**Kick-off: lower limb walking exoskeleton for clinics**

Rehabilitation clinics want a machine that teaches standing and walking after a stroke or spinal injury. It is strapped on over clothes and shoes, and drives the hips and knees. A therapist walks behind, and the wearer uses crutches. Clinics run the machines themselves and pay for repairs, so a technician must be able to exchange a whole leg on site without opening the electronics. This is a premium product: reliability and fit come before price. Plan for 100 a year.

**Wearers**
- 1.55 to 1.90 m tall, up to 100 kg
- hips 330 to 400 mm wide, trunks 290 to 340 mm
- several wearers a day; refitting takes ten minutes with hand tools

**Movement**
- walking at 2 km/h, standing up and sitting down
- hips from 15° back to 95° forward, knees from straight to 110°
- 100 N m peak at each hip and knee
- the therapist can free a leg to swing outward and turn, or lock it

**Loads**
- 1,000 N under the ball of one foot
- 600 N upward on one handle, when a helper catches the wearer
- 600 N forward from the trunk, if the legs give way

**Safety**
- a stop or a loss of power must not let the knees fold
- fingers must be kept out of the moving parts during walking

**Size, mass and supply**
- at most 25 kg; it carries its own weight to the floor
- at most 170 mm behind the wearer's back, so that he can sit on an ordinary chair
- at most 700 mm wide at the widest setting, for clinic doors
- nominal 48 V, always below 60 V DC, with 4 hours of use from a charge; batteries change without tools

It works indoors, between 10 and 35 °C, and is wiped with a damp cloth.

## Design

**What the wearer asks of the frame**

Thigh and shank each measure about 0.245 of a person's height, so 1.55 to 1.90 m means 380 to 466 mm. I make both adjustable from 370 to 475 mm. The hardest moments are toe-off, with 1,000 N on the ball of one foot, and standing up, with 100 N m at each knee. The frame must also stay thin beside the legs, because a chair and a door limit it.

**Getting 100 N m into a thin joint**

The obvious drive is a motor with a strain wave gear on the joint's axis. It has few parts, but a motor of the power I need is 50 mm long over its windings before gear, bearings or brake are added. A joint that holds only a crank is 45 mm over its bosses. So I stand the motor along the trunk or the thigh and work a 36 mm crank through a ball screw, a crosshead and a link.

If the screw turned and the nut travelled, the motor would have to stand beyond the stroke, which is 68 mm at the knee and 64 mm at the hip. I spin the nut inside a hollow motor instead, and the screw slides through it.

The motor gives 2.6 N m at peak. On a 4 mm lead at 90 % efficiency that is 2π × 2.6 × 0.9 / 0.004 = 3.7 kN. The lever changes with the angle:

- **Hip:** 27 mm at 10° back and 26 mm at 100°, but only 20 mm at 20° back.
- **Knee:** 24 mm straight, 36 mm near 40°, 26.5 mm at 100° and 15 mm at 130°.

The link also pushes the crosshead sideways, so this runs on a profile rail. At the hip's full flexion, 3.7 kN in the screw gives 1.6 kN sideways. Its size 12 rail is rated at 3.72 kN, and a size 9 would do. The knee's 1.8 kN suits a size 9 rail rated at 2.55 kN. With the screw's friction, a brake at its limit puts 3.2 kN on this rail at 110° but 4.2 kN at 130°, above its static rating of 4.02 kN. The knee's stop must move to 115°, where it is 3.4 kN.

Each pivot runs in two needle bearings 33 mm apart. The wearer's weight acts about 110 mm inboard, so it puts 1,000 × 110 / 33 + 500 = 3.8 kN on the inner one at each step. I estimate 5.8 kN at peak torque and 8.7 kN with a brake at its limit, against 9.9 kN static.

The walk I plan turns the knee 66° in a sixth of a stride. With a 1 m stride at 2 km/h that is 220°/s. I design for 250°/s, at which the nut turns at about 2,400 rpm.

**Knees that hold without power**

A 4 mm lead is easily driven backward, so each knee motor carries a spring-applied brake. Half of wearer and robot, 600 N acting 250 mm behind the knee, needs 150 N m. A 4 N m brake would hold only 145 N m at 110°, so I take one of 5 N m, which is 45 mm long and fits under the motor's cap. It holds 2π × 5 / 0.004 = 7.9 kN at the screw. That is 189 N m straight and 181 N m at 110°. With friction the screw takes 8.7 kN before the brake slips, against a rating of 8.8 kN, so the brake's greatest torque must be agreed with its maker. The hips go free, and crutches or the helper steady the trunk. Relays on the servo boards short the dead motors, so that the hips yield slowly.

**Ankle, telescopes and locks**

A driven ankle would add about 650 g of motor, screw and nut at the end of each leg. For slow walking I use two preloaded die springs instead. The toe load acts 150 mm ahead of the ankle and makes 150 N m. The front spring reaches 143 N m at 19°, where its plunger lands on a buffer. It is then pressed 8.3 mm of its 51 mm, or 16.3 %, within the 17 % for long life.

The shank rod is hollow 42CrMo4, 18 by 11 mm. Where it leaves the ankle, 130 N m bends it with about 265 MPa. The thigh rod is 20 by 12 mm. Both slide in slit clamps with keys that stop turning and pulling out, and keep at least 58 mm of overlap. A row of pin holes would be quicker to set, but it fits only in steps and weakens the rod where it bends.

Below the hip, the leg swings outward on one pin and turns on another axis. A detent pin locks each. Standing on one leg, wearer and robot put about 1,200 N × 110 / 14 = 9.4 kN on the outward one, so it is an 8 mm hardened pin good for 60 kN.

**What hangs on the back**

Batteries behind the electronics would add their 56 mm to the depth and make it 198 mm. I put them at the sides of the case. The handles then end 142 mm behind the wearer's back and stand out further than the stop button. Bars and pillars lead their load past the thin lid into the back plate.

Two 24 V, 12 Ah packs in series make a row of twelve cells. At 3.6 V a cell they hold about 518 Wh, enough for 130 W over four hours, and they reach 50.4 V when full. They slide onto dovetails and latch. The hip arms slide in a milled beam, and the corset's ribs stand on clamped slides of their own, since hip and trunk widths don't go together.

**Making a hundred a year**

Drive cases, yokes and sockets are milled from 7075, which needs no tooling. Flat pieces such as the back plate and footplates are laser cut. Carbon laminate would save mass there, but it needs moulds and lay-up and is harder to repair. Motor pieces, shafts and rods are turned. The corset's ribs are bent from soft 7075 rod and then hardened.

The covers of hip, knee and thigh and the battery shells are printed in PA12, because 100 to 200 a year doesn't pay for moulds. The shin shell is the exception: the knee's 100 N m acts about 101 mm below the pivot and presses it with 990 N, so I mould it in glass-filled nylon. Its upper and lower edges taper for the mould. Soft goods are cut flat and sewn.

Bearings, screws, rails, springs, brakes and cells are bought, so clinics can replace what wears.

**One harness a leg**

A 9 mm harness carries power and data from the case to a servo board on the thigh. It is held on the hip arm and on the yoke, with a free bow between them, and makes a loose loop before the knee. A thin coiled lead inside the shank follows its change of length down to the foot sensors. Harness, hip motor and hip sensors each have a plug on the outside of the case.

**Putting it together**

Each motor goes onto its drive frame first. Its pilot has 0.4 mm of play, so the crosshead centres it on the rail before the four foot screws are drawn up. Crank and link follow, then the side plates close the case. Feet, shanks, knees and hips are joined into legs while the backpack is built separately. A leg comes off with two M8 screws and three plugs.

**Check against the brief**

- **Heights:** met at the legs, with 370 to 475 mm in both limbs. The shoulder straps hang from a fixed height, so their fit on short wearers is to be tested.
- **Widths:** met singly, with 317 to 413 mm between the hip pads and 270 to 350 mm between the rib pads. Missed for a 340 mm trunk over 330 mm hips: the corset's stay screws reach 194 mm from the middle, and the hip case begins at 191.5 mm. Side ribs and stays must move forward, clear of it.
- **Joint range:** met. The hip goes from 20° back to 100° forward, where a fixed stop ends it for everyone. Past 110° the knee's motor would reach the corset on the shortest thighs, and the stop also leaves a longer motor room. The knee reaches 130°, or 115° once its stop is moved.
- **Freeing and locking a leg:** met, by two detent pins.
- **Peak torque:** missed in places. The hip gives 73 N m at 20° back and 96 N m near 100°. The knee gives 88 N m straight, 97 N m at 100°, 85 N m at 110° and 57 N m at 130°. For the range asked for, the motors must give 3.1 N m (2.6 × 100 / 85). That leaves 1 % to spare, so the 90 % efficiency must be measured first. At the same current it takes a stack of about 50 mm (42 × 3.1 / 2.6), and longer housings, caps and spindles have to be worked out.
- **Standing up and sitting down:** not shown. Legs that don't help need 150 N m at each knee by the brake's sum, and 100 N m is asked for. Can the buyer count on crutches and helper for the rest?
- **Walking speed:** to be tested.
- **Foot load:** to be tested. The rod's 265 MPa compares with a yield near 750, but fatigue at its press fit has to be worked out. The spring needs its buffer for the last 7 N m.
- **Handle load:** to be tested. The grip's corners see at most 300 N × 52 mm, or 78 MPa.
- **Trunk load:** to be tested. The side ribs reach about 236 MPa if their ends hinge. 6061-T6 yields near 276, too close, so all four ribs are of 7075-T6, which yields near 503.
- **Knees without power:** missed, for want of a hand release. The brakes hold 181 N m at 110° against 150, but a wearer stopped upright must be unstrapped standing. How a lever reaches them through the motor's cap has to be worked out, and a test must show how slowly the shorted motors then let him down.
- **Fingers:** missed at the ankle, where the rocker's front arm dips into the open housing in each step. At hip and knee, drums turning with the cranks close the cases for walking, but the hip can still pinch beyond 15° of extension and near full flexion. Bellows must close the ankle's mouth and the hip's gaps; their folds and seats have to be worked out for the joints' full travel.
- **Depth:** met at 142 mm.
- **Width:** met at about 605 mm, over the harness loops.
- **Mass:** missed. I estimate 28.9 kg, still to be weighed; the legs and feet carry it to the floor. Carbon in the back plate and footplates is the first place to save. That saves only 1 kg, and longer motors add some; would the buyer accept the excess?
- **Supply:** full packs give 50.4 V, but the 60 V limit isn't shown when motors brake and a full pack refuses their current. The servo boards need a voltage clamp. The packs average about 43 V, not 48; the four hours are to be tested. Batteries change without tools. Would 43 V do for the buyer, since thirteen cells don't split evenly and fourteen reach 58.8 V when full, too near 60 V for motors that feed back as they brake?
- **Ten-minute refit:** to be tested, since the clamps take four sizes of hex key.
- **Temperature and wiping:** to be tested. The joints have overlapping covers but no seals, and the lid has open vents.
- **Repairs:** met; a leg changes with the case shut.
- **Volume:** met, with one moulded piece.
- **Reliability:** open until the lives of screws, bushes and bearings are worked out and an endurance run bears them out.
- **Price:** not costed.

The model that follows still lacks the longer motors, the earlier knee stop, the corset's clearance, the voltage clamp, the brakes' hand release and the bellows, and can't be released without them.

design.py (build123d, millimetres) builds the pieces and their assembly, and ends with product, the parts list, where each made piece names the folder of its shop programs. Its other words: bodies: what moves as one, the first standing still; joins: how the copies of a body hold; joints: a tree, each at 0 in the pose drawn; stops: copies that meet at the end of a range; loops: pins that close a linkage; couples: gears, screws, belts and cables; followers: pushed along until they touch; springs: their two ends; cables: drawn only; order: each copy with the way it comes from, and how far; show: about six seconds of the product at work; carries: the load of its use; yearly: how many are made in a year; spec: the ratings, loads, sizes and flows of such a product; drives: what moves each axis; balances: it walks, flies, swims or balances. Part 1 of 5:

FILE: design.py
"""Lower limb walking exoskeleton: driven hips and knees, sprung ankles, a backpack with two batteries.

The wearer faces +x and his left is +y. Each of the four drives spins a ball nut inside a frameless motor; the screw
travels and works the joint's crank through a crosshead and a link.
"""
from collections import defaultdict, namedtuple
from contextlib import contextmanager
from functools import partial
from math import asin, atan2, copysign, cos, degrees, radians, sin, tan

from build123d import *


# ---- Links and pose
HIP_Y = 205  # middle of the back to the middle of a hip drive
THIGH, SHANK, ANKLE_HEIGHT = 460, 400, 96
KNEE_INSET = 31  # the knee drive lies inboard of the thigh rod
ABDUCTION_DROP = 74  # hip axis to abduction axis
LINK_RANGE = (370, 475)
WIDTH_TRAVEL = (-4, 44)
ABDUCTION_RANGE, ROTATION_RANGE = (-2, 22), (-5, 30)
ANKLE_RANGE, ANKLE_REST = (-10, 20), 5  # two screws in the rocker set the rest angle
STRIDE = {"right": (-9, 17, 18), "left": (12, 22, 10)}  # hip, knee and ankle flexion
SIDES = {"right": -1, "left": 1}

# ---- Threads and fits
PITCH = {2: 0.4, 2.5: 0.45, 3: 0.5, 4: 0.7, 5: 0.8, 6: 1, 8: 1.25, 10: 1.5, 20: 2.5}
CLEAR = {2: 2.4, 2.5: 2.9, 3: 3.4, 4: 4.5, 5: 5.5, 6: 6.6, 8: 9}
SINK = 2.24  # ISO 10642 head over thread diameter
LEAD_IN = 0.4
PILOT, CUFF_PILOT = 2.3, 2.7  # for 2.9 and 3.5 tapping screws in PA12
UNDER = 0.02  # holes that grip a dowel or a bearing are reamed or bored so much under size
K5 = 0.005  # on the radius of a shaft in a bearing

# ---- Motor, along z from the top of the drive's frame
MOTOR_R, SPIGOT_R = 30, 27
HOUSING_Z, CAP_Z, DECK_Z = 15, 91, 99
THRUST_Z, RING_Z, RING_T = 10, 24, 3
STACK_Z, STACK_L, TAIL_BEARING_Z = 43, 42, 90
NUT_Z, NUT_L, NOSE_L, NUT_LOCK_Z = 7, 28, 8, 39.5
SPINDLE_TOP, FLATS_Z, FLATS_AF = 111, 100, 17
WAIST_R, WAIST_Z = 11.5, (52, 76)  # the rotor is bonded on a land at each end
ENCODER_Z, READER_LEAD_Z, LEAD_Z = 31, 33.5, 40
BRAKE_L, BRAKE_DISCS, BRAKE_DISC_T = 45, (101, 106), 3
BRAKE_LEAD_Y, BRAKE_LEAD_Z, LEAD_SLOT, LEAD_SLOT_FLOOR = 8, 104, 3.4, 23  # leads leave by open slots, so that housing and cap lift off over them
HOUSING_SCREW_Z, CAP_SCREW_Z, RADIAL_SEAT = 19.5, 95.3, 29.7
BASE_SCREWS, BASE_FLOOR = [(x, y) for x in (-9, 9) for y in (-7, 7)], 6.5
BASE_TOP = RING_Z - 0.3  # the clamp ring lands on the thrust bearings and nips them
RING_SCREWS = [(x, y) for x in (-17, 17) for y in (-17, 17)]
READER_SCREWS = [(21, -6.5), (21, 6.5)]
BRAKE_SCREWS = [(21 * cos(radians(a)), 21 * sin(radians(a))) for a in (90, 210, 330)]
GROOVE_W, RIB_PITCH = 3, 8
GROOVE, CREST = (31, 2.8), (30.1, 0.3)  # radius and its offset: the ribs run out into a smooth band at front and back
HOUSING_GROOVES = [26 + RIB_PITCH * k for k in range(8)]
HIP_CAP_GROOVES, KNEE_CAP_GROOVES = [[94 + RIB_PITCH * k for k in range(n)] for n in (3, 4)]
# Turned pieces are (radius, z) or (radius, z, corner radius), outside and inside, from the low end to the high end.
BASE_OUT = [(7.9, -2), (8.3, -1.6), (8.3, 0), (19, 0), (MOTOR_R, 9, 10), (MOTOR_R, HOUSING_Z), (26.98, HOUSING_Z), (26.98, BASE_TOP - 0.5), (26.5, BASE_TOP)]
BASE_IN = [(6.75, -2), (6.75, BASE_FLOOR), (19, BASE_FLOOR), (19, THRUST_Z), (21, THRUST_Z), (21, BASE_TOP - 0.4), (21.4, BASE_TOP)]  # seat of two 71806 bearings
HOUSING_OUT = [(29.6, HOUSING_Z), (MOTOR_R, 15.4), (MOTOR_R, CAP_Z), (26.94, CAP_Z), (26.94, 98.5), (26.5, DECK_Z)]
HOUSING_IN = [(27.4, HOUSING_Z), (SPIGOT_R, 15.4), (SPIGOT_R, 30.5), (25.5, 30.5), (25.03, 31), (25.03, STACK_Z + STACK_L), (23.6, STACK_Z + STACK_L),
              (23.6, TAIL_BEARING_Z), (16.4, TAIL_BEARING_Z), (16.01, 90.4), (16.01, 97.3), (14, 97.3), (14, DECK_Z)]  # a 6804 bearing floats in this seat
HIP_CAP_OUT = [(29.6, CAP_Z), (MOTOR_R, 91.4), (MOTOR_R, 130, 14), (0, 130)]
HIP_CAP_IN = [(27.4, CAP_Z), (SPIGOT_R, 91.4), (SPIGOT_R, 119), (23.5, 125), (17, 128), (0, 128)]
KNEE_CAP_OUT = [(29.6, CAP_Z), (MOTOR_R, 91.4), (MOTOR_R, 158, 20), (0, 158)]
KNEE_CAP_IN = [(27.4, CAP_Z), (SPIGOT_R, 91.4), (SPIGOT_R, 143), (22, 151), (13, 155.5), (0, 155.5)]
SPINDLE_OUT = [(16.6, NUT_Z), (17, 7.4), (17, THRUST_Z), (15 + K5, THRUST_Z), (15 + K5, 29.8), (14.2, 30.6), (13.98, 30.6), (13.98, STACK_Z), (12.98, STACK_Z),
               (12.98, WAIST_Z[0]), (WAIST_R, WAIST_Z[0]), (WAIST_R, WAIST_Z[1]), (12.98, WAIST_Z[1]), (12.98, 85.5),
               (12.5, 86), (11.5, 86), (11.5, TAIL_BEARING_Z), (10 + K5, TAIL_BEARING_Z), (10 + K5, SPINDLE_TOP - 0.5), (9.5, SPINDLE_TOP)]
SPINDLE_IN = [(12.4, NUT_Z), (12.02, 7.4), (12.02, NUT_Z + NUT_L), (10, NUT_Z + NUT_L), (10, 45), (9.5, 45), (9.5, 85), (7, 85), (7, SPINDLE_TOP)]
RING_OUT, RING_IN = [(26.7, RING_Z), (26.7, RING_Z + RING_T)], [(19, RING_Z), (19, RING_Z + RING_T)]

# ---- Drive cases: x toward the screw, y along it, z along the joint's axis
FRAME_HALF, PLATE_OUT, BOSS_OUT, COVER_OUT, COVER_WALL, COVER_SEAT = 11, 16, 22.5, 28, 2, 23.5
BOSS_R, BOSS_NOSE = 25, 39
STOP_PIN_SEAT, DOWEL_SEAT, TUBE_PIN_SEAT, SHIN_DOWEL_SEAT = [round(d - UNDER, 2) for d in (6, 5, 4, 8)]
# The wearer's weight acts 110 inboard of a pivot, whose inner bearing takes 4 kN at each step and 5.8 at peak torque. Its static rating is 9.9.
PIVOT_CUP, PIVOT_RING, PIVOT_WASHER = (25.03, 33, 10), (20, 25, 10.5), (25.2, 40, 0.45)  # bore, outside and width
PIVOT_SEAT, PIVOT_FLOOR, PIVOT_HALF, MAGNET_T, PLUG_D = 32.96, 21.5, 20.5, 3, 8  # the seat is 33 R6, for an ISO 3245 drawn cup in light metal
LINK_PIN_D, LINK_PIN_L, LINK_PIN_SEAT = 7.98, 20, 7.95  # 8 f7, for an ISO 3547 bush
SCREW_D, SCREW_LEAD, SCREW_TOP, SCREW_FLATS, ROOF_T = 12, 4, 160, (10, 6), 8  # at full flexion the screw still stands 25 beyond the nut's balls
CRANK_R, CRANK_HALF, HUB_R, FORK_R, EYE_R, STEM_HALF = 36, 10.5, 14.5, 15, 8, 12
# Smooth drums turn with the cranks and keep fingers out of the linkage: radius, bore of the horn, and how far this runs on past the eye
SHROUD, KNEE_GUARD = (44.4, 38.6, 28), (46.5, 38.2, 75)
GUARD_PLAY, GUARD_SCREW_Y, GUARD_SEAT = 0.3, -24, 17
CRANK_WAY_OUT = (-12, -25, 0)  # crank and link leave the crosshead's fork this way
TONGUE_X, TONGUE_Y, TONGUE_W, TONGUE_T, TONGUE_RIB = -10, (89, 152), 26, 2, (100, 138, 11)
LINK_T, LINK_HALF, LINK_EYE_R, FORK_W = 8, 5.5, 7.5, 8.4
CROSSHEAD_T, CROSSHEAD_TOP, CROSSHEAD_FORK, SCREW_LOCK_Y = 17.5, 20, 8.5, 15
PLATE_POCKET, SEAM_DROP, SEAM_L = 14, 10, 96
# Miniature profile rails with long carriages. face and back: from the screw to the carriage's top and to the rail's foot
Guide = namedtuple("Guide", "size face back rail_height width length holes sunk screw kn static_kn grams_a_mm grams")
GUIDE_9 = Guide(9, face=9, back=19, rail_height=6.5, width=20, length=39.9, holes=(16, 15), sunk=0, screw=3, kn=2.55, static_kn=4.02, grams_a_mm=0.38, grams=26)
GUIDE_12 = Guide(12, face=10, back=23, rail_height=8, width=27, length=45.4, holes=(20, 20), sunk=4, screw=4, kn=3.72, static_kn=5.88, grams_a_mm=0.65, grams=54)
RAIL_SEAT = 5.5
STOP_R, OVERTRAVEL = 4.5, 1
SENSOR_SCREWS = [(0, -21.8), (0, 21.8)]
CAP_SPOT, CAP_R = (29.5, 2), 24
PIVOT_OUT = [(9.5, -PIVOT_HALF), (10 + K5, 0.5 - PIVOT_HALF), (10 + K5, -CRANK_HALF), (10.02, -9.5), (10.02, 9.5), (10 + K5, CRANK_HALF), (10 + K5, PIVOT_HALF - 0.5), (9.5, PIVOT_HALF)]
PIVOT_IN = [(6.5, -PIVOT_HALF), (6.5, 14), (0, 14), (0, PIVOT_HALF - MAGNET_T), (3.05, PIVOT_HALF - MAGNET_T), (3.05, PIVOT_HALF)]
CAP_OUT = [(0, -12.5), (2.4, -12.5), (3, -11.9), (3, -4), (2.3, -4), (2.3, -2), (7.5, -2), (7.5, 0), (CAP_R, 0), (CAP_R, 1.2), (CAP_R - 1.3, 2.5), (0, 2.5)]
CAP_KEY_HOLES = [(-17, 0), (17, 0)]  # for a pin spanner

Drive = namedtuple("Drive", "name tilt offset base link bow crank travel speed guide rail rail_screws pocket screws dowels cover_screws")
# The hip's flexion ends at 100: past 110 the knee's motor would reach the corset on the shortest thighs
HIP = Drive("Hip", tilt=13, offset=30, base=108, link=47, bow=0, crank=74, travel=(-20, 100), speed=150, guide=GUIDE_12, rail=(-33, 97), rail_screws=(-20.5, 4.5, 79.5),
            pocket=[(21.5, -34), (53, -34), (53, 99), (21.5, 99)], screws=[(59, -8), (67, 103), (0, 104), (0, 52)], dowels=[(62, 17), (2, 85)], cover_screws=[(12, 62), (68, 61)])
KNEE = Drive("Knee", tilt=9, offset=58, base=188, link=138, bow=8, crank=62, travel=(0, 130), speed=250, guide=GUIDE_9, rail=(70, 176), rail_screws=(83, 123, 163),
             pocket=[(22, 42), (56, 42), (56, 60), (75, 60), (75, 178), (34, 178), (34, 80), (44, 80), (44, 66), (27, 66)],
             screws=[(-11, 54.5), (64.5, 52.5), (24, 94), (25, 186), (87, 186)], dowels=[(8, 60), (25, 158)], cover_screws=[(-12, 38), (38, 33)])
ARM_CENTRE, ARM_PITCH = (64, 50.5), 18
ARM_BOLTS = [(ARM_CENTRE[0] - k * ARM_PITCH * sin(radians(HIP.tilt)), ARM_CENTRE[1] + k * ARM_PITCH * cos(radians(HIP.tilt))) for k in (-1, 0, 1)]
SOCKET_BOLTS = [(25, 125), (25, 147), (25, 169)]


def cradle(drive, near, far):
    """The notch in a case that the motor's round foot sits in, between ears of those heights."""
    x, y = drive.offset, drive.base
    return [(x - 30.5, near), (x - 30.5, y + 8, 10), (x - 21.5, y, 7), (x + 21.5, y, 7), (x + 30.5, y + 8, 10), (x + 30.5, far)]


HIP_EAR = 128
HIP_TOP = [(-4, 59, 8), (-4, 81, 7), (TONGUE_X, 87, 2), (TONGUE_X, 123, 2), (-6, HIP_EAR, 1), *cradle(HIP, HIP_EAR, HIP_EAR), (68, HIP_EAR, 2), (76, 94, 10), (76, 12, 10), (65, -8, 20)]
HIP_DRUM = [(63, -33, 6), (49, -46, 8), (-17, -42, 40), (-42, -17, 40), (-42, 7, 8), (-53, 18, 6)]
HIP_PLATE = [*HIP_TOP, *HIP_DRUM, (-36, 44, 10)]
HIP_BULKHEAD = [(8, 52, 6), (2, 45, 4), (1.5, 23, 2), (-4, 21, 2), (-5, 44, 4)]  # reaches to 7 from the hub, and shuts the linkage off from the front
HIP_FRAME = [*HIP_TOP, (63, -31, 2), (60, -33, 1), (53, -33), (53, 93, 1), (57, 93, 3.4), (57, 100, 3.4), (12, 100, 3.4), *HIP_BULKHEAD, (-19, 41, 2), (-22, 50, 1)]
HIP_COVER = [(-2, 72, 7), (74, 72, 7), (74, 12, 10), (63, -8, 20), (61, -32, 7), (48, -44, 8), (-16, -40, 38), (-40, -16, 38), (-40, 17, 34), (-2, 46, 14)]
KNEE_TOP = [(-20, 58, 20), (17, 84, 15), (17, 204, 4), (22, 210, 1), *cradle(KNEE, 210, 232), (92, 232, 1), (96, 227, 2), (96, 180, 2), (86, 173, 7), (86, 55, 5), (66, 47, 10)]
KNEE_PLATE = [*KNEE_TOP, (54, -5, 30), (44, -30, 16), (-30, -30, 30), (-30, 20, 40)]
KNEE_LIP = [(54, -5, 30), (48.4, -19, 1), (44.2, -17.5, 0.5), (49.5, -4, 20)]  # passes the guard at 1 mm
KNEE_FRAME = [*KNEE_TOP, *KNEE_LIP, (57.5, 30, 20), (58.5, 58.5, 3), (80.5, 58.5, 3.4), (80.5, 65.5, 3.4), (77, 65.5), (77, 180, 3.4), (32, 180, 4), (32, 100, 30),
              (19, 48.5, 12), (-19.5, 48.5, 4), (-21.5, 36, 1), (-25.8, 36, 1)]
KNEE_COVER = [(-21, 49, 10), (63, 43, 10), (51.5, -3.5, 30), (29, -29, 30), (-29, -29, 29), (-29, 20, 40)]
HIP_NOTCHES, KNEE_NOTCHES = [(28, 71, 4.5)], [(12, 45.5, 4.5), (-22, -15, 9.6)]  # x, y and height

# ---- Yoke: z from the abduction axis, y outboard
YOKE_HALF, YOKE_W, YOKE_BOTTOM, YOKE_FLOOR, YOKE_GAP = 20, 15, -66, -25, 12.1
LUG_R, LUG_END, LUG_CORNER, LUG_WAIST = 10, -22, -20, 13
# Standing on one leg, wearer and robot put 9.5 kN on the abduction's lock pin; the knee's peak torque puts 11.5 on the rotation's.
LOCK_D, ROTATION_LOCK_D, ABDUCTION_LOCK_Z, ROTATION_STOP_Z, ROTATION_LOCK_Z = 8, 6, -14, -42, -50.5
WINDOW_Z, WINDOW_FLOOR = (ROTATION_STOP_Z - 3.2, ROTATION_STOP_Z + 3.2), 4
ROD_SEAT_Z, THRUST_WASHER_T, ROTATION_BUSH = -28, 1.5, (22, 10)
YOKE_SIDE = [(-YOKE_W, YOKE_BOTTOM, 3), (YOKE_W, YOKE_BOTTOM, 3), (YOKE_W, 1, 6), (6, 12, 6), (-6, 12, 6), (-YOKE_W, 1, 6)]
BRACKET_SCREWS = [(-14.5, -58), (14.5, -58)]
ABDUCTION_PIN_OUT = [(0, -30), (3.2, -30), (4, -29.2), (4, -YOKE_HALF + 2), (4.6, -YOKE_HALF + 2), (4.99, -17.6), (4.99, YOKE_HALF), (8, YOKE_HALF), (8, 23), (7, 24), (0, 24)]
PIN_HEAD_AF = 13

# ---- Thigh: x forward, y outboard from the rod, z from the knee axis
THIGH_ROD_R, THIGH_ROD_BORE = 9.98, 12
YOKE_Z = THIGH - ABDUCTION_DROP
THIGH_ROD_Z = (155, YOKE_Z + ROD_SEAT_Z - THRUST_WASHER_T)
GRAVER_R, GRAVED, TICK_PITCH, TICK_L = 0.8, 0.35, 10, 8  # ticks and seams have round bottoms
SOCKET_HALF, SOCKET_Z, FLANGE_X, FLANGE_TOP, FLANGE_Y, POST_Y = 15, (96, 228), 62, 206, -9, -6
THIGH_TICKS = [SOCKET_Z[1] + TICK_PITCH * k for k in range(-1, 9)]
# Each telescope has a key, width by length, which would take its torsion alone: the thigh's 115 N m press the flank with 230 MPa
THIGH_KEY_Z, THIGH_KEY, SHANK_KEY, KEYWAY_DEPTH = 206, (6, 40), (5, 20), 2.3
SOCKET_PINCH, SOCKET_EAR_X, SLIT_W, SAW_R = [(-21, THIGH_KEY_Z + z) for z in (-11, 11)], -29, 1.6, 40
SOCKET_SLIT_END, SOCKET_SLIT_W = (-40, 209), THIGH_KEY[0] + 0.4  # the thigh's key hangs in the slit, on the two pinch screws, and leaves it room to close
THIGH_COVER_SCREWS = [(11, 112), (11, 190)]
SERVO_CENTRE, HARNESS_Y = (38, 151), 4
CUFF_W, CUFF_T, CUFF_R, CUFF_LEAN, CUFF_SPOT = 50, 4, 68, 15, (0, -29, -72)
CUFF_FLAT, CUFF_PLATE, CUFF_PLATE_T, CUFF_PAD_T = 41, (34, 44), 1.9, 6
CUFF_SCREWS = [(x, y) for x in (-6, 6) for y in (-12, 12)]

# ---- Shank: z from the knee axis
BLOCK_HALF, BLOCK_Z, BLOCK_NOSE = 15.5, (-92, -44), 28
KNEE_STEM = [(-STEM_HALF, 0), (-STEM_HALF, -36, 8), (-BLOCK_HALF, BLOCK_Z[1]), (-BLOCK_HALF, BLOCK_Z[0]), (BLOCK_NOSE, BLOCK_Z[0]), (BLOCK_NOSE, -66, 8), (STEM_HALF, -38, 12), (STEM_HALF, 0)]
SHIN_DOWEL_X, SHIN_ARM_SCREWS = 20, [(19, -10), (19, 10)]  # the dowel takes the shin's 87 N m about the tube
TUBE_R, TUBE_Z, TUBE_PIN_Z, CRANK_WAY_Z, LEAD_WAY = 12, (-213, -48), -54, -37, 9  # the foot's lead passes all its ways with its plugs on
TUBE_OUT = [(11.5, TUBE_Z[0]), (11.98, TUBE_Z[0] + 0.5), (11.98, TUBE_Z[1] - 0.5), (11.5, TUBE_Z[1])]
TUBE_IN = [(9, TUBE_Z[0]), (9, -140), (9.25, -140), (9.25, TUBE_Z[1])]
CLAMP_Z, CLAMP_HALF, SHANK_KEY_Z, SHANK_PINCH, CLAMP_X = (-230, -190), 15.5, TUBE_Z[0] + SHANK_KEY[1] / 2, [(-19.5, -221), (-19.5, -201)], (-26, 16)
# The steel rod runs into the rocker without a step. 1000 N on the toes bends it with 130 N m, or 265 MPa.
SHANK_ROD_R, SHANK_ROD_BORE, ROCKER_SOCKET = 8.98, 11, (17.93, 40)  # the foot's lead runs inside
ROCKER_TOP, COLLAR_Y, ROCKER_PIN_Y, ROCKER_WAY_Y = 62, 40, 31, 17.5
SHANK_ROD_Z = (ROCKER_TOP - ROCKER_SOCKET[1] - SHANK, -88)
SHANK_COIL_Z = -128
SHANK_TICKS = [CLAMP_Z[0] + TICK_PITCH * k for k in range(-10, 8)]
SHIN_ARM_T, SHIN_ARM_X = 18, (68, 79)
SHIN_CENTRE, SHIN_R, SHIN_FLAT, SHIN_H, SHIN_T, SHIN_WRAP = (4, -91, BLOCK_Z[0] - SHIN_ARM_T / 2), 56, 30, 124, 4, 75
SHIN_EDGE, SHIN_SEAT, SHIN_CORNER, DRAFT = SHIN_R * cos(radians(SHIN_WRAP)), SHIN_ARM_X[0] - SHIN_CENTRE[0], 14, 1.5
SHIN_STRAP_W, SHIN_STRAP_T, SHIN_STRAP_Z, SHIN_PAD_T, SHIN_SCREWS = 42, 3, 34, 5, (-11, 11)
SHIN_BOSS, SHIN_PLATE = (44, 22), (36, 14, 6.35)  # the shell is bolted through, to a tapped plate under its pad

# ---- Ankle: x forward, y up, z along its axis
TREAD_T, FOOTPLATE_T, MAT_T, INSOLE_T, BLOCK_T = 4, 9.53, 4, 3, 3
BLOCK_SQUEEZED = 2.5  # the bolts draw the rubber block down onto steel sleeves
PLATE_TOP = TREAD_T + FOOTPLATE_T
SOLE_TOP = PLATE_TOP + MAT_T + INSOLE_T
ANKLE_HALF, ANKLE_GAP, ANKLE_FLOOR, ANKLE_COVER_T = 22, 14.1, -15, 1.21
ANKLE_BOTTOM = PLATE_TOP + BLOCK_SQUEEZED - ANKLE_HEIGHT
ANKLE_SIDE = [(-48, ANKLE_BOTTOM, 2), (53, ANKLE_BOTTOM, 2), (53, -13, 20), (18, 36, 10), (-29, 36, 10), (-66, -54, 8)]
ANKLE_COVER = [(-48, -77, 3), (52, -77, 3), (52, -13, 19), (17.5, 35, 9), (-28.5, 35, 9), (-65, -54, 7)]
ANKLE_COVER_SCREWS = [(-57, -54), (46, -11), (-14, 28)]
ROCKER_HALF, ROCKER_ARM_HALF, ROCKER_REACH, ANKLE_BUSH_SEAT = 13, 8, 39, 18
# Each way a preloaded die spring holds the shank: forward with 24 N m and 8.5 more a degree, backward with 8 and 2.5.
# At toe-off (19 degrees) the front one gives 143 N m and is pressed by 16.3 %, within the 17 % that its class allows for long life.
SPRING_X, PLUNGER_TOP, PLUNGER_T, PLUNGER_STROKE, BUFFER, KEEPER_L = 30, -9, 4, 7, (6.4, 14, 6), 16  # at the end of its stroke a plunger lands on its buffer
Spring = namedtuple("Spring", "x bore fitted seat")
FRONT_SPRING, REAR_SPRING = Spring(SPRING_X, 40, 49.7, -66.7), Spring(-SPRING_X, 32, 36.5, -55.5)
ADJUSTER_BALL, ADJUSTER_L = 3.5, 25
AMP_X, AMP_Y, AMP_FLOOR, WAY_FLOOR = -2, -48, 9, 13.9
AMP_BAY = [(11, -27.5, 3.5), (11, -75, 3.5), (-33, -75, 3.5), (-33, -60, 3.5), (-15, -60, 3), (-15, -27.5, 3.5)]
ANKLE_POCKET_FLOOR, ANKLE_WINDOW = 17.5, ((-11, 7), (AMP_Y - 9, AMP_Y + 9))  # pockets under the covers and a window behind the amplifier save weight
ANKLE_POCKETS = [[(-12, -34), (-12, -65), (-53, -65), (-50, -50), (-57.5, -44), (-27.5, 32), (-20, 32), (-20, -6)],
                 [(-8, 32), (13, 32), (13, 16), (-8, 16)]]
FOOT_BOLTS = [(x, y) for x in (-41, 18) for y in (-15, 15)]
FOOT_SLEEVES = [*FOOT_BOLTS, (46, -15), (46, 15)]  # at toe-off the footplate bears on a sleeve without a bolt, so it has no hole where it is bent most
ANKLE_SHAFT_OUT = [(9.5, -24), (10, -23.5), (10, -ANKLE_HALF), (7.985, -ANKLE_HALF), (7.985, 20.5), (7.5, 21)]  # 16 f7
ANKLE_SHAFT_IN = [(5, -24), (5, 8), (3, 8), (3, 21)]

# ---- Left foot, seen from above with the ankle at the origin
SOLE_Y, TOE_X = -72, 222
SOLE = [(-78, -116, 38), (60, -120, 200), (155, -138, 80), (TOE_X, -112, 48), (TOE_X, -44, 48), (160, -18, 70)]
FOOTPLATE = [*SOLE, (100, -20, 30), (56, 23, 8), (-54, 23, 8), (-78, -36, 30)]
# The windows lie clear of the way from the toes to the ankle's bolts. 1000 N on the toes stresses the plate with 150 MPa at most
WINDOW_R = 5
FOOTPLATE_WINDOWS = [[(174, -74), (215, -74), (208, -50), (174, -50)], [(174, -82), (215, -82), (207, -106), (174, -106)],
                     [(142, -43), (202, -43), (166, -28), (142, -26)], [(142, -113), (200, -113), (166, -126.5), (142, -128)],
                     [(96, -84), (134, -102), (134, -127), (96, -120)], [(8, -72), (40, -72), (40, -113), (8, -112)], [(48, -72), (88, -82), (88, -99), (48, -99)],
                     [(-54, -94), (0, -94), (0, -112), (-42, -110)], [(-30, -12), (7, -9), (7, 16), (-30, 16)], [(-71, -57), (-45, -57), (-45, -87), (-71, -87)],
                     [(-24, -26), (12, -29), (12, -64), (-24, -44)], [(108, -36), (134, -26), (134, -54), (108, -62)]]
INSOLE = [*SOLE, (84, -24, 100), (-78, -27, 38)]
FORCE_SENSORS, FORCE_SENSOR_D, LOAD_BUTTON = [(-22, SOLE_Y), (150, SOLE_Y - 6)], 38, MAT_T + 0.5  # the buttons stand proud of the mat
HEEL_X, HEEL_R, HEEL_H, HEEL_BOSS = -34, 40, 58, 9
HEEL_SCREWS = [(HEEL_X - 28, SOLE_Y - 24), (HEEL_X - 28, SOLE_Y + 24)]
INSTEP_X, INSTEP_Y, INSTEP_W, INSTEP_T, INSTEP_R, INSTEP_FOOT, INSTEP_RISE = 67, -74, 64, 4, 46, 18, 45
BINDING_POSTS = [(INSTEP_X + side * x, INSTEP_Y + side * 33) for x in (0, 20) for side in (-1, 1)]

# ---- Backpack: x to the wearer's right, y up from the hip axis, z back from the back plate
BACK_X, BACK_T = -105, 4.76
BACK_HALF = [(120, -14, 20), (158, 0, 8), (158, 118, 10), (84, 156, 40), (84, 578, 14), (30, 578, 10), (22, 556, 6)]
BACK_WINDOWS = [(0, 141, 92, 66), (0, 226, 96, 80), (0, 322, 96, 88), (0, 450, 100, 142), (0, 28, 90, 56), (-88, 28, 46, 52), (88, 28, 46, 52)]
ARM_X = -ARM_CENTRE[0] * cos(radians(HIP.tilt)) - ARM_CENTRE[1] * sin(radians(HIP.tilt))
BEAM_Y = ARM_CENTRE[1] * cos(radians(HIP.tilt)) - ARM_CENTRE[0] * sin(radians(HIP.tilt))
BEAM_HALF, BEAM_H, BEAM_T, BEAM_FLOOR = 158, 68, 22, 10
ARM_H, ARM_T, ARM_PAD, ARM_END = 54, 14, 14, 42
WIDTH_SCREWS, BEAM_WINDOWS, BEAM_WINDOW = (104, 138), (-78, -22, 22, 78), (32, 38)
BEAM_SCREWS = [(x, BEAM_Y + y) for x in (-121, -55, 55, 121) for y in (-17, 17)]
SHEET_T, SHEET_R = 1.21, 2
CASE_HALF, CASE_Y, LID_FOOT = 80, (112, 518), 14
PILLAR_X, PILLAR_L, BAR_W, BAR_T = 68, 50, 20, 6.35  # bars and pillars under the lid lead the handles' load into the back plate
CASE_SCREWS = [(x, y) for x in (-64, 64) for y in (145, 395, 506)]
LID_SCREWS = [(x, y) for x in (-60, 0, 60) for y in (CASE_Y[0] - 13, CASE_Y[1] + 13)]
LID_Z = PILLAR_L + BAR_T + 2 * SHEET_T
CASE_DEPTH = LID_Z - SHEET_R - SHEET_T
WALL_Z, HARNESS_AT, MOTOR_LEAD_AT, SENSOR_LEAD_AT = 24, 130, 159, 193
OUTLETS = {"Harness": HARNESS_AT, "Hip motor": MOTOR_LEAD_AT, "Hip sensor": SENSOR_LEAD_AT}  # a leg unplugs with the lid shut
STOP_SPOT, SWITCH_SPOT, COIL_PORT = (0, 392), (40, 392), (-42, 34)
STOP_HEIGHT, STOP_DEPTH = 45, 38  # the stop button stands below the cradle, clear of the handles
HANDLE_X, HANDLE_Y, HANDLE_D, HANDLE_RISE, HANDLE_BEND = 50, (176, 360), 12.7, 52, 26
HANDLE_FEET, PILLARS = [[(side * x, y) for side in (-1, 1) for y in HANDLE_Y] for x in (HANDLE_X, PILLAR_X)]
RIB_D, RIB_BEND, RIB_GAP = 9.525, 30, 12
RIB_X, RIB_Y, RIB_TOP_Y = -22, 145, 70
# The ribs of a side stand on two clamped slides. Set out with the hips, they leave 270 to 350 between their pads
RIB_TRAVEL, SLIDE_T, FOOT_SLIDE_Z, FOOT_SLIDE_SCREWS, HEAD_SLIDE_SCREW = 40, 4.76, 82, (92, 108), (76, 488)
RIB_ROOT = BACK_X + BACK_T + SLIDE_T
RIB_PATH, REAR_RIB_PATH = [[*((x, RIB_Y, FOOT_SLIDE_Z - RIB_GAP / 2 + gap) for x in (RIB_ROOT, RIB_X - gap)), (RIB_X - gap, RIB_Y, 285 - 1.5 * gap),
                            *((RIB_ROOT + RIB_D / 2, RIB_TOP_Y - gap, z) for z in (425, 475))] for gap in (0, RIB_GAP)]
RIB_TOP_SCREW, STAY_SCREWS, STAY_T = 462, (114, 156, 198, 240), 1.9
PAD_T, HIP_PAD_D = 20, 76
SACRAL_HALF = [(82, -44, 20), (156, -18, 16), (156, 68, 10), (84, 68, 6), (82, 92, 8)]
BATTERY_Y, BATTERY_Z, BATTERY_H, BATTERY_HALF, BATTERY_W, BATTERY_WALL, BATTERY_LID = 215, 13, 292, 28, 78, 2, 7
BATTERY_SCREWS = [(x, y) for x in (-22.5, 22.5) for y in (30, 270)]
DOCK_T, DOCK_GAP, DOVETAIL_TOP, CONTACT_Y, DOCK_SCREWS = 5, 0.3, 262, 115, (25, 70, 165, 252)
DOVETAIL_LEAD, DOVETAIL_FLARE = 15, 2  # the rail tapers and the groove flares
CONTACTS = [(0, CONTACT_Y - 15), (0, CONTACT_Y + 15)]  # their gap is wider than a contact, so that a sliding battery can't bridge it
LATCH_T, LATCH_BARB, CHARGE_LAMP_Y = 2.6, 1.3, 50
PENDANT, PENDANT_Y, PENDANT_BACK, CRADLE_T = (152, 88, 24), 466, 3, 5  # the therapist's controller
PENDANT_WALL, PENDANT_PORT = 3, (-PENDANT[0] / 2, 6, 11)
PENDANT_SCREWS = [(x, y) for x in (-69, 69) for y in (-20, 20)]
DISPLAY_X, KEYPAD_X = -17, 50
DISPLAY_SCREWS = [(DISPLAY_X + x, y) for x in (-44, 44) for y in (-32.5, 32.5)]  # 12864 module
CRADLE_SCREWS, CRADLE_CHEEK, CRADLE_TONGUE, CRADLE_BARB = [(-40, 0), (40, 0)], 40, (24, 2.6), 1.8

# ---- Boards: size, screw holes and the places of their sockets
Board = namedtuple("Board", "size holes sockets")
BOARD_T, STANDOFF_H = 1.6, 8
SERVO = Board((42, 100), [(x, y) for x in (-17, 17) for y in (-46, 46)],
              dict(supply=(0, -26), motor=(0, 22), bus=(14, -31), angle=(-14, -38), foot=(14, -39), encoder=(-14, 38), brake=(14, 38)))
POWER = Board((124, 84), [(x, y) for x in (-57, 57) for y in (-37, 37)],
              dict(battery=(32, 10), hip=(12, -35), leg=(42, -35), stop=(-24, 37), switch=(24, 37), logic=(-1, 37)))
MAIN = Board((90, 64), [(x, y) for x in (-40, 40) for y in (-27, 27)], dict(logic=(3, -26), hip=(18, -26), leg=(29, -26), pendant=(-22, 26)))
AMP = Board((25, 38), [(-7.5, 14.5), (7.5, -14.5)], dict(bus=(4, 15.5), sensors=(-4, -15)))
HIP_SERVO_AT, POWER_AT, MAIN_AT = (36, 216), (0, 330), (0, 456)

# ---- Cables
HARNESS_D, POWER_LEAD_D, CORE_D, PENDANT_LEAD_D, SIGNAL_LEAD_D, PAIR_D = 9, 5, 4, 3, 2.5, 2
PENDANT_COIL, SHANK_COIL = (22, 4.6, 28), (10, 2.5, 22)  # across, pitch and turns
GLAND_D, GLAND_AF, GLAND_THREAD, GLAND_H = 8, 11, 7, 15  # a gland grips the controller's lead at each end
CLIP_REACH, CLIP_T, CLIP_RISE = 11, 1, 10
TIE_REACH, TIE_Z = 28, -32  # a tie holds the harness off the yoke
HIP_CLIP = (ARM_X - 20, ARM_H / 2 - 5)  # on the hip arm, far enough from the tie for the harness to coil loosely at full flexion
HIP_BOW = {"right": ((40, -24, 48), (1, 0.1, -0.8)), "left": ((54, -24, 56), (1, 0.1, -1))}
KNEE_CLIP = (SERVO_CENTRE[0] + CLIP_REACH, 66)  # relieves the harness's plug

# ---- Straps and bent sheet. A strip runs along x, lies on z = 0 and is shaped step by step.
Run = namedtuple("Run", "length edges", defaults=[None])  # edges: where its right and left edge have got to
Turn = namedtuple("Turn", "angle radius edges", defaults=[None])  # in its own plane, to the left
Roll = namedtuple("Roll", "angle radius edges skew", defaults=[None, 0])  # out of its plane, upward, on that inner radius; skew winds it as a helix
Strip = namedtuple("Strip", "width thickness steps")

CORSET_T, CORSET_R, CORSET_BACK, CORSET_SIDE, CORSET_Z, CORSET_H = 5, 110, -36, 52, 162, 184
CORSET_Y = RIB_Y + RIB_D / 2
CORSET_FRONT = 2 * (CORSET_Y - CORSET_R)
CORSET = Strip(CORSET_H, CORSET_T, [Run(CORSET_SIDE), Roll(90, CORSET_R, (-146, 80)), Run(CORSET_FRONT / 2 - 0.5, (-156, 78))])  # the left half
WEB_T, BELT_START, BELT_Z, TAB_Z = 2, 34, (208, 122), (166, 80)
BELT = Strip(60, WEB_T, [Run(CORSET_SIDE - BELT_START), Roll(90, CORSET_R + CORSET_T, (-20, 20)), Run(CORSET_FRONT), Roll(90, CORSET_R + CORSET_T, (-30, 30)),
                         Run(CORSET_SIDE - BELT_START)])
SEAM_TAPE, CORSET_SEAMS = (5, 176, 0.5), (0.2, 0.45)  # shares of the corset's curve
TAPE_W, TAPE_T, TAPE_START = 5, 0.5, 28  # the tape that binds the edges of the soft goods; on the corset it starts beyond the stay
EDGES, FLANKS = {"top": 1, "bottom": -1}, {"outer": 1, "inner": -1}
RIB_PAD = Strip(CORSET_H - 24, CORSET_T, [Run(16), Roll(60, CORSET_T), Run((RIB_D - 1.5 * CORSET_T) / sin(radians(60))), Roll(-60, CORSET_T), Run(29)])  # covers the ribs
SHOULDER_Y, SHOULDER_Z, SHOULDER_X, SHOULDER_SPLAY, SHOULDER_R, SHOULDER_T = 58, 562, -74, 18, 91, 5
FLANK_SLOPE, FLANK_R = 38, 37  # the strap winds down round the chest, until it faces outboard
SHOULDER = Strip(52, SHOULDER_T, [Run(46), Roll(-90, SHOULDER_R), Run(28), Turn(FLANK_SLOPE, 50), Run(34), Roll(SHOULDER_SPLAY - 90, FLANK_R, skew=90 - FLANK_SLOPE), Run(44)])
PIPING = Strip(8, WEB_T, [Run(4), *(s._replace(radius=s.radius + SHOULDER_T) if isinstance(s, Roll) else s for s in SHOULDER.steps[1:-1]), Run(8)])
SLEEVE = Strip(44, 1, [Run(4), Roll(-28, SHOULDER_R + SHOULDER_T + WEB_T), Run(1)])
HANGER = Strip(25, WEB_T, [Run(26), Roll(-90, 4), Run(34)])
HANGER_HOLE, SIDE_HANGER_Z, SIDE_WEB_SLOPE = 10, 108, 21
SIDE_WEB = Strip(25, WEB_T, [Run(236)])
CHEST_DROP, BUCKLE_L, CHEST_TAIL = 16, 44, Strip(20, WEB_T, [Run(120)])
CUFF_LAP = CUFF_T + 0.2  # the tails of cuff and shin straps close on hook-and-loop tape, which isn't drawn
CUFF = Strip(CUFF_W, CUFF_T, [Run(2), Roll(58, CUFF_R - CUFF_LAP), Run(CUFF_FLAT), Roll(90, CUFF_R), Run(4), Roll(90, CUFF_R), Run(CUFF_FLAT), Roll(90, CUFF_R),
                              Run(4 + CUFF_LAP), Roll(90, CUFF_R), Run(CUFF_FLAT), Roll(90, CUFF_R + CUFF_LAP), Run(4)])  # laps by 80 on a thigh 680 round
SHIN_STRAP = Strip(SHIN_STRAP_W, SHIN_STRAP_T, [Run(SHIN_FLAT), Roll(-180, SHIN_R), Run(SHIN_FLAT), Roll(-180, SHIN_R + 1.6), Run(96),
                                                Run(8, (-19, 19)), Run(7, (-14, 14)), Run(4, (-6, 6))])  # laps by 80 on a calf 420 round
SHIN_PAD_R = SHIN_R - SHIN_T - SHIN_PAD_T
SHIN_PAD = Strip(SHIN_H + 8, SHIN_PAD_T, [Run(6), Roll(SHIN_WRAP, SHIN_PAD_R), Run(SHIN_FLAT), Roll(SHIN_WRAP, SHIN_PAD_R), Run(6)])
INSTEP = Strip(INSTEP_W, INSTEP_T, [Run(INSTEP_FOOT), Roll(90, 4), Run(INSTEP_RISE), Roll(88, INSTEP_R), Run(1)])  # one of a binding's two wings
RATCHET_LEAN = 35  # from the top of the instep
LADDER_W, LADDER_T, LADDER_TOOTH, LADDER_PITCH = 25, 2, 1.3, 4.5  # the pitch in degrees of its bow
LADDER_LIFT, LADDER_ROOT, LADDER_TAIL = 3, 12, 72  # it rises off the wings to pass over the buckle's base, and runs so many degrees beyond the pawl
LADDER_R = INSTEP_R + INSTEP_T + LADDER_LIFT
LADDER_CENTRE = (LADDER_LIFT * cos(radians(RATCHET_LEAN)), LADDER_LIFT * sin(radians(RATCHET_LEAN)) - INSTEP_R - INSTEP_T)  # from the buckle's seat
CASE_WALL = CASE_DEPTH - SHEET_T - SHEET_R
CASE = Strip(CASE_Y[1] - CASE_Y[0] - 0.6, SHEET_T, [Run(CASE_WALL), Roll(90, SHEET_R), Run(2 * (CASE_HALF - SHEET_T - SHEET_R)), Roll(90, SHEET_R), Run(CASE_WALL)])
LID_WALL = LID_Z - 2 * (SHEET_T + SHEET_R)
LID = Strip(2 * CASE_HALF, SHEET_T, [Run(LID_FOOT), Roll(90, SHEET_R), Run(LID_WALL), Roll(-90, SHEET_R), Run(CASE_Y[1] - CASE_Y[0] - 2 * SHEET_R),
                                     Roll(-90, SHEET_R), Run(LID_WALL), Roll(90, SHEET_R), Run(LID_FOOT)])


# ---------------------------------------------------------------- Sketching and feature helpers
def polar(radius, angle):
    """A point at that angle from +y toward +x."""
    return radius * sin(radians(angle)), radius * cos(radians(angle))


def swung(point, angle):
    """The point turned from +y toward +x."""
    c, s = cos(radians(angle)), sin(radians(angle))
    return (point[0] * c + point[1] * s, point[1] * c - point[0] * s, *point[2:])


def both_sides(half):
    return [*half, *[(-p[0], *p[1:]) for p in reversed(half)]]


def rounded_path(corners, radii, closed):
    """Lines through the corners, joined by arcs of those radii."""
    ends, edges = [], []
    for k, (corner, radius) in enumerate(zip(corners, radii)):
        if not radius:
            ends.append((corner, None, corner))
            continue
        back, on = (corners[k - 1] - corner).normalized(), (corners[(k + 1) % len(corners)] - corner).normalized()
        half = radians(back.get_angle(on)) / 2
        crown = corner + (back + on).normalized() * (radius / sin(half) - radius)
        ends.append((corner + back * (radius / tan(half)), crown, corner + on * (radius / tan(half))))
    for k, (first, crown, last) in enumerate(ends):
        if crown is not None:
            edges.append(Edge.make_three_point_arc(first, crown, last))
        following = ends[(k + 1) % len(ends)][0]
        if (closed or k + 1 < len(ends)) and (following - last).length > 1e-6:
            edges.append(Edge.make_line(last, following))
    return edges


def outline(points):
    """A face within corners (x, y) or (x, y, radius)."""
    area = sum(a[0] * b[1] - a[1] * b[0] for a, b in zip(points, [*points[1:], points[0]]))
    points = points if area > 0 else points[::-1]
    return Face(Wire(rounded_path([Vector(p[0], p[1]) for p in points], [p[2] if len(p) > 2 else 0 for p in points], True)))


class Outline(BaseSketchObject):
    """A polygon with rounded corners."""

    def __init__(self, points, mode=Mode.ADD):
        super().__init__(outline(points), mode=mode)


class Span(BaseSketchObject):
    """A rectangle between two x and two y."""

    def __init__(self, xs, ys, radius=0, mode=Mode.ADD):
        super().__init__(outline([(xs[0], ys[0], radius), (xs[1], ys[0], radius), (xs[1], ys[1], radius), (xs[0], ys[1], radius)]), mode=mode)


def turn(outside, inside=(), mode=Mode.ADD):
    """Revolves a turned profile about z."""
    revolve(Plane.XZ * outline([*outside, *reversed(inside)]), Axis.Z, mode=mode)


def drill(mouths, way, d, depth, lead=0.0, head=None, far_lead=0.0):
    """Holes from those points along way. lead: a chamfer or countersink at the mouth; head: (diameter, depth) of a wider first step."""
    r = d / 2
    first = head[0] / 2 if head else r
    profile = [(0, 0), *([(first + lead, 0), (first, lead)] if lead else [(first, 0)])]
    if head:
        profile += [(first, head[1]), (r, head[1])]
    profile += [*([(r, depth - far_lead), (r + far_lead, depth)] if far_lead else [(r, depth)]), (0, depth)]
    cutter = Solid.revolve(Plane.XZ * outline(profile), 360, Axis.Z)
    add([Plane(origin=mouth, z_dir=way).location * cutter for mouth in mouths], mode=Mode.SUBTRACT)


def tap(mouths, way, d, depth):
    """Blind tapped holes, drilled three pitches deeper than the thread."""
    drill(mouths, way, d - PITCH[d], depth + 3 * PITCH[d], head=(d, depth))


def countersink(mouths, way, d, depth):
    drill(mouths, way, CLEAR[d], depth, lead=(SINK * d - CLEAR[d]) / 2)


def engrave(middles, along, out, length):
    """Round-bottomed lines through those points of a face that looks toward out."""
    line = Pos(0, 0, -length / 2) * Solid.make_cylinder(GRAVER_R, length)
    add([Plane(origin=Vector(middle) + out * (GRAVER_R - GRAVED), z_dir=along).location * line for middle in middles], mode=Mode.SUBTRACT)


def at_x(x, spots):
    return [(x, y, z) for y, z in spots]


def at_y(y, spots):
    return [(x, y, z) for x, z in spots]


def at_z(z, spots):
    return [(x, y, z) for x, y in spots]


X, Y, Z = Vector(1, 0, 0), Vector(0, 1, 0), Vector(0, 0, 1)
CENTRE = [(0, 0)]


def frame(origin, x_dir, z_dir):
    return Plane(origin=origin, x_dir=x_dir, z_dir=z_dir).location

def advance(step, thickness, share=1.0):
    """The move along one step of a strip, or along a share of it."""
    if isinstance(step, Run):
        return Pos(step.length * share, 0, 0)
    if isinstance(step, Turn):
        centre, move = Pos(0, copysign(step.radius, step.angle), 0), Rot(0, 0, step.angle * share)
    else:
        centre = Pos(0, 0, step.radius + thickness if step.angle > 0 else -step.radius) * Rot(0, 0, step.skew)
        move = Pos(0, slant_of(step) * radians(abs(step.angle)) * (step.radius + thickness / 2) * share, 0) * Rot(0, -step.angle * share, 0)
    return centre * move * centre.inverse()


def slant_of(step):
    return -tan(radians(getattr(step, "skew", 0)))


def stations(strip):
    """Where each step of a strip begins, and where the last one ends."""
    places = [Location()]
    for step in strip.steps:
        places.append(places[-1] * advance(step, strip.thickness))
    return places


def lay(strip):
    """Sweeps a strip's section through its steps."""
    edges, t = (-strip.width / 2, strip.width / 2), strip.thickness

    def section(place, slant, right, left):
        return place * Face(Wire.make_polygon([(slant * y, y, z) for y, z in ((right, 0), (left, 0), (left, t), (right, t))]))

    for place, before, step, after in zip(stations(strip), [None, *strip.steps], strip.steps, [*strip.steps[1:], None]):
        ends = step.edges or edges
        if isinstance(step, Run):
            corners = [(slant_of(before) * y, y) for y in edges] + [(step.length + slant_of(after) * y, y) for y in reversed(ends)]
            extrude(place * outline(corners), t, dir=heading(place, Z))
        elif step.edges or slant_of(step):
            loft([section(place * advance(step, t, k / 8), slant_of(step), *(a + (b - a) * k / 8 for a, b in zip(edges, ends))) for k in range(9)])
        else:
            sense = copysign(1, step.angle)
            axis = Axis((0, sense * step.radius, 0), Z * sense) if isinstance(step, Turn) else Axis((0, 0, step.radius + t if sense > 0 else -step.radius), Y * -sense)
            revolve(section(place, 0, *edges), axis.located(place), abs(step.angle))
        edges = ends


def point(place, local=(0, 0, 0)):
    return (place * Pos(*local)).position


def heading(place, local):
    return point(place, local) - place.position


def pierce(place, mouths, way, d, depth):
    """Holes in a strip that lies at place, given in the coordinates of what it is fitted to."""
    drill([point(place.inverse(), mouth) for mouth in mouths], heading(place.inverse(), way), d, depth)


def other_hand(piece, plane=Plane.XZ):
    with BuildPart() as part:
        add(piece)
        mirror(about=plane, mode=Mode.REPLACE)
    return part.part


def strap(strip):
    with BuildPart() as part:
        lay(strip)
    return part.part


def turned(outside, inside=()):
    with BuildPart() as part:
        turn(outside, inside)
    return part.part


def sleeve(bore, outside, length, z=0):
    return turned([(outside / 2, z), (outside / 2, z + length)], [(bore / 2, z), (bore / 2, z + length)])


# ---------------------------------------------------------------- Motor
def crests(grooves):
    return [z + GROOVE_W for z in grooves[:-1]]


def cut_ribs(grooves):
    """Cooling grooves round a motor, deepest on its flanks, and the skimmed crests between them."""
    for heights, width, (radius, shift) in ((grooves, GROOVE_W, GROOVE), (crests(grooves), RIB_PITCH - GROOVE_W, CREST)):
        with BuildSketch(mode=Mode.PRIVATE) as core:
            for side, mode in ((-1, Mode.ADD), (1, Mode.INTERSECT)):
                with Locations((0, side * shift)):
                    Circle(radius, mode=mode)
        with BuildSketch(*[Plane.XY.offset(z) for z in heights], mode=Mode.PRIVATE) as cuts:
            Circle(MOTOR_R + 1)
            add(core.sketch, mode=Mode.SUBTRACT)
        extrude(cuts.sketch, width, dir=Z, mode=Mode.SUBTRACT)


def radial_countersinks(way, z):
    for out in (way, -way):
        drill([out * MOTOR_R + Z * z], -out, CLEAR[3], 4, lead=(SINK * 3 - CLEAR[3]) / 2 + MOTOR_R - RADIAL_SEAT)


def lead_slot(y, mouth, end):
    with BuildSketch(Plane.YZ.offset(LEAD_SLOT_FLOOR), mode=Mode.PRIVATE) as slot:
        with Locations((y, mouth)):
            SlotCenterToCenter(2 * (end - mouth), LEAD_SLOT, rotation=90)
    extrude(slot.sketch, 10, mode=Mode.SUBTRACT)


def make_motor_base():
    with BuildPart() as part:
        turn(BASE_OUT, BASE_IN)
        drill(at_z(BASE_FLOOR, BASE_SCREWS), -Z, 4, BASE_FLOOR)
        tap(at_z(BASE_TOP, RING_SCREWS), -Z, 2.5, 6.5)
        for out in (Y, -Y):
            drill([out * SPIGOT_R + Z * HOUSING_SCREW_Z], -out, 3, 7)
    return part.part


def make_motor_housing():
    with BuildPart() as part:
        turn(HOUSING_OUT, HOUSING_IN)
        radial_countersinks(Y, HOUSING_SCREW_Z)
        drill(at_z(DECK_Z, BRAKE_SCREWS), -Z, 3, DECK_Z - TAIL_BEARING_Z)
        drill([(MOTOR_R, 0, LEAD_Z)], -X, 5.5, 6)
        lead_slot(0, HOUSING_Z, READER_LEAD_Z)
        for out in (X, -X):
            tap([out * SPIGOT_R + Z * CAP_SCREW_Z], -out, 3, 6.5)
        cut_ribs(HOUSING_GROOVES)
    return part.part


def make_hip_motor_cap():
    with BuildPart() as part:
        turn(HIP_CAP_OUT, HIP_CAP_IN)
        radial_countersinks(X, CAP_SCREW_Z)
        cut_ribs(HIP_CAP_GROOVES)
    return part.part


def make_knee_motor_cap():
    with BuildPart() as part:
        turn(KNEE_CAP_OUT, KNEE_CAP_IN)
        radial_countersinks(X, CAP_SCREW_Z)
        lead_slot(BRAKE_LEAD_Y, CAP_Z, BRAKE_LEAD_Z)
        cut_ribs(KNEE_CAP_GROOVES)
    return part.part


def make_spindle():
    with BuildPart() as part:
        turn(SPINDLE_OUT, SPINDLE_IN)
        with BuildSketch(Plane.XY.offset(FLATS_Z)):  # flats that drive the brake's disc
            for side in (-1, 1):
                Span((-12, 12), (side * FLATS_AF / 2, side * 12))
        extrude(amount=SPINDLE_TOP - FLATS_Z, mode=Mode.SUBTRACT)
        drill([(14, 0, NUT_LOCK_Z)], -X, 3, 5)
    return part.part


def make_clamp_ring():
    with BuildPart() as part:
        turn(RING_OUT, RING_IN)
        drill(at_z(RING_Z, RING_SCREWS), Z, CLEAR[2.5], RING_T)
        drill(at_z(RING_Z, READER_SCREWS), Z, 2, RING_T)
    return part.part


# ---------------------------------------------------------------- Drive cases and linkage
def stop_spots(drive):
    """The two padded pins that the crank meets just past the ends of its travel."""
    straight, bent = drive.travel[0] - drive.tilt - OVERTRAVEL, drive.travel[1] - drive.tilt + OVERTRAVEL
    return [swung((-13.8, 30), drive.crank + straight), swung((-STEM_HALF - STOP_R, -40 if drive is HIP else -25), bent)]


def carriage_screws(guide):
    return [(i * guide.holes[0] / 2, j * guide.holes[1] / 2) for i in (-1, 1) for j in (-1, 1)]


def drive_frame(drive, shape, bolts, bolt_d):
    with BuildPart() as part:
        with BuildSketch():
            Outline(shape)
        extrude(amount=FRAME_HALF, both=True)
        drill(at_z(FRAME_HALF, drive.screws), -Z, 4, 2 * FRAME_HALF)
        drill(at_z(FRAME_HALF, bolts), -Z, bolt_d, 2 * FRAME_HALF)
        drill(at_z(FRAME_HALF, drive.dowels), -Z, DOWEL_SEAT, 2 * FRAME_HALF, lead=LEAD_IN)
        drill([(drive.offset, drive.base, 0)], -Y, SCREW_D + 1.5, ROOF_T, head=(17, 2.5))
        drill([(drive.offset + x, drive.base, z) for x, z in BASE_SCREWS], -Y, CLEAR[4], ROOF_T)
        size = drive.guide.screw
        drill([(drive.offset + drive.guide.back + 26, y, 0) for y in drive.rail_screws], -X, CLEAR[size], 26, head=(2 * size + 0.2, 26 - RAIL_SEAT))
    return part.part


def make_hip_frame():
    return drive_frame(HIP, HIP_FRAME, ARM_BOLTS, 8)


def make_knee_frame():
    return drive_frame(KNEE, KNEE_FRAME, SOCKET_BOLTS, 6)


def side_plate(drive, shape, bolts, bolt_d):
    thickness = PLATE_OUT - FRAME_HALF
    with BuildPart() as part:
        with BuildSketch(Plane.XY.offset(FRAME_HALF)):
            Outline(shape)
        extrude(amount=thickness)
        with BuildSketch(Plane.XY.offset(PLATE_OUT)):
            Circle(BOSS_R)
            if drive is HIP:  # a nose for the round cap's thread
                toward, flank = degrees(atan2(*CAP_SPOT)), 90 - degrees(asin(BOSS_R / BOSS_NOSE))
                Outline([(0, 0), polar(BOSS_R, toward - flank), (*polar(BOSS_NOSE, toward), 6), polar(BOSS_R, toward + flank)])
        extrude(amount=BOSS_OUT - PLATE_OUT)
        with BuildSketch(Plane.XY.offset(FRAME_HALF)):  # gives the carriage room, and saves weight
            Outline([(*corner, 3.4) for corner in drive.pocket])
        extrude(amount=PLATE_POCKET - FRAME_HALF, mode=Mode.SUBTRACT)
        engrave([(drive.offset, drive.base - SEAM_DROP, PLATE_OUT)], X, Z, SEAM_L)
        drill(at_z(FRAME_HALF, CENTRE), Z, PLUG_D, BOSS_OUT - FRAME_HALF, lead=LEAD_IN, head=(PIVOT_SEAT, PIVOT_FLOOR - FRAME_HALF))  # the angle sensor looks through the seat's floor
        countersink(at_z(PLATE_OUT, drive.screws), -Z, 4, thickness)
        drill(at_z(FRAME_HALF, drive.dowels), Z, 5.02, thickness, lead=LEAD_IN)
        drill(at_z(FRAME_HALF, stop_spots(drive)), Z, 6.02, thickness, lead=LEAD_IN)
        drill(at_z(PLATE_OUT, bolts), -Z, bolt_d + 0.2, thickness)  # close holes: these bolts carry the joint's torque
        drill(at_z(PLATE_OUT, drive.cover_screws), -Z, 3, thickness)
        tap(at_z(BOSS_OUT, SENSOR_SCREWS), -Z, 2.5, 6)
        if drive is HIP:
            drill(at_z(BOSS_OUT, [CAP_SPOT]), -Z, 6, BOSS_OUT - FRAME_HALF)
        else:
            drill(at_z(PLATE_OUT, [swung(KNEE_CLIP, -drive.tilt)]), -Z, 3, thickness)
    return part.part


def make_hip_plate_left():
    return side_plate(HIP, HIP_PLATE, ARM_BOLTS, 8)


def make_hip_plate_right():
    return other_hand(make_hip_plate_left(), Plane.XY)


def make_knee_plate_right():
    return side_plate(KNEE, KNEE_PLATE, SOCKET_BOLTS, 6)


def make_knee_plate_left():
    return other_hand(make_knee_plate_right(), Plane.XY)


def drive_cover(drive, shape, edge, notches):
    """A shallow shell over the angle sensor, with notches in its rim for the leads."""
    height = COVER_OUT - PLATE_OUT
    with BuildPart(mode=Mode.PRIVATE) as room:
        with BuildSketch(Plane.XY.offset(PLATE_OUT)):
            Outline(shape)
            offset(amount=-COVER_WALL)
        extrude(amount=height - COVER_WALL)
        fillet(room.edges().group_by(Axis.Z)[-1], edge - COVER_WALL)
    with BuildPart() as part:
        with BuildSketch(Plane.XY.offset(PLATE_OUT)):
            Outline(shape)
        extrude(amount=height)
        fillet(part.edges().group_by(Axis.Z)[-1], edge)
        add(room.part, mode=Mode.SUBTRACT)
        with BuildSketch(Plane.XY.offset(PLATE_OUT)):
            with Locations(*drive.cover_screws):
                Circle(5)
            if drive is HIP:
                with Locations((CAP_SPOT[0] + 11, CAP_SPOT[1])):
                    Rectangle(3, 30)
        extrude(amount=height - 1)
        drill(at_z(COVER_OUT, drive.cover_screws), -Z, CLEAR[3], height, head=(6.4, COVER_OUT - COVER_SEAT))
        drill(at_z(COVER_OUT, [CAP_SPOT] if drive is HIP else CENTRE), -Z, 15.6 if drive is HIP else PLUG_D, COVER_WALL)
        for x, y, rise in notches:
            drill([(x, y, PLATE_OUT)], Z, 7.6, rise)
    return part.part


def make_hip_cover_left():
    return drive_cover(HIP, HIP_COVER, 6, HIP_NOTCHES)


def make_hip_cover_right():
    return other_hand(make_hip_cover_left(), Plane.XY)


def make_knee_cover_right():
    return drive_cover(KNEE, KNEE_COVER, 6, KNEE_NOTCHES)


def make_knee_cover_left():
    return other_hand(make_knee_cover_right(), Plane.XY)


def make_motor_tongue():
    """The ribbed tongue that runs from the hip's case up the front of its motor."""
    (low, high), (rib_low, rib_high, rib_w), face = TONGUE_Y, TONGUE_RIB, TONGUE_X - TONGUE_T
    with BuildPart() as part:
        with BuildSketch(Plane.YZ.offset(face)):
            Outline([(low, -TONGUE_W / 2, 2), (high, -TONGUE_W / 2, 12), (high, TONGUE_W / 2, 12), (low, TONGUE_W / 2, 2)])
        extrude(amount=15)
        with BuildSketch():
            Outline([(face, low), (TONGUE_X, low), (TONGUE_X, HIP_EAR + 0.3), (3, HIP_EAR + 0.3), (3, high), (-2, high), (face, rib_high + 2)])
        extrude(amount=TONGUE_W, both=True, mode=Mode.INTERSECT)
        with BuildSketch(Plane.YZ.offset(face)):
            Span((rib_low, rib_high), (-rib_w / 2, rib_w / 2), 1)
        extrude(amount=-TONGUE_T)
        drill([(HIP.offset, HIP.base, 0)], Y, 2 * MOTOR_R + 1, high)
    return part.part


def arm_flank():
    """Where the flank of a crank's arm, which points to +y, leaves the hub and meets the eye."""
    flank = 90 - degrees(asin((HUB_R - EYE_R) / CRANK_R))
    x, y = polar(EYE_R, flank)
    return polar(HUB_R, flank), (x, CRANK_R + y)
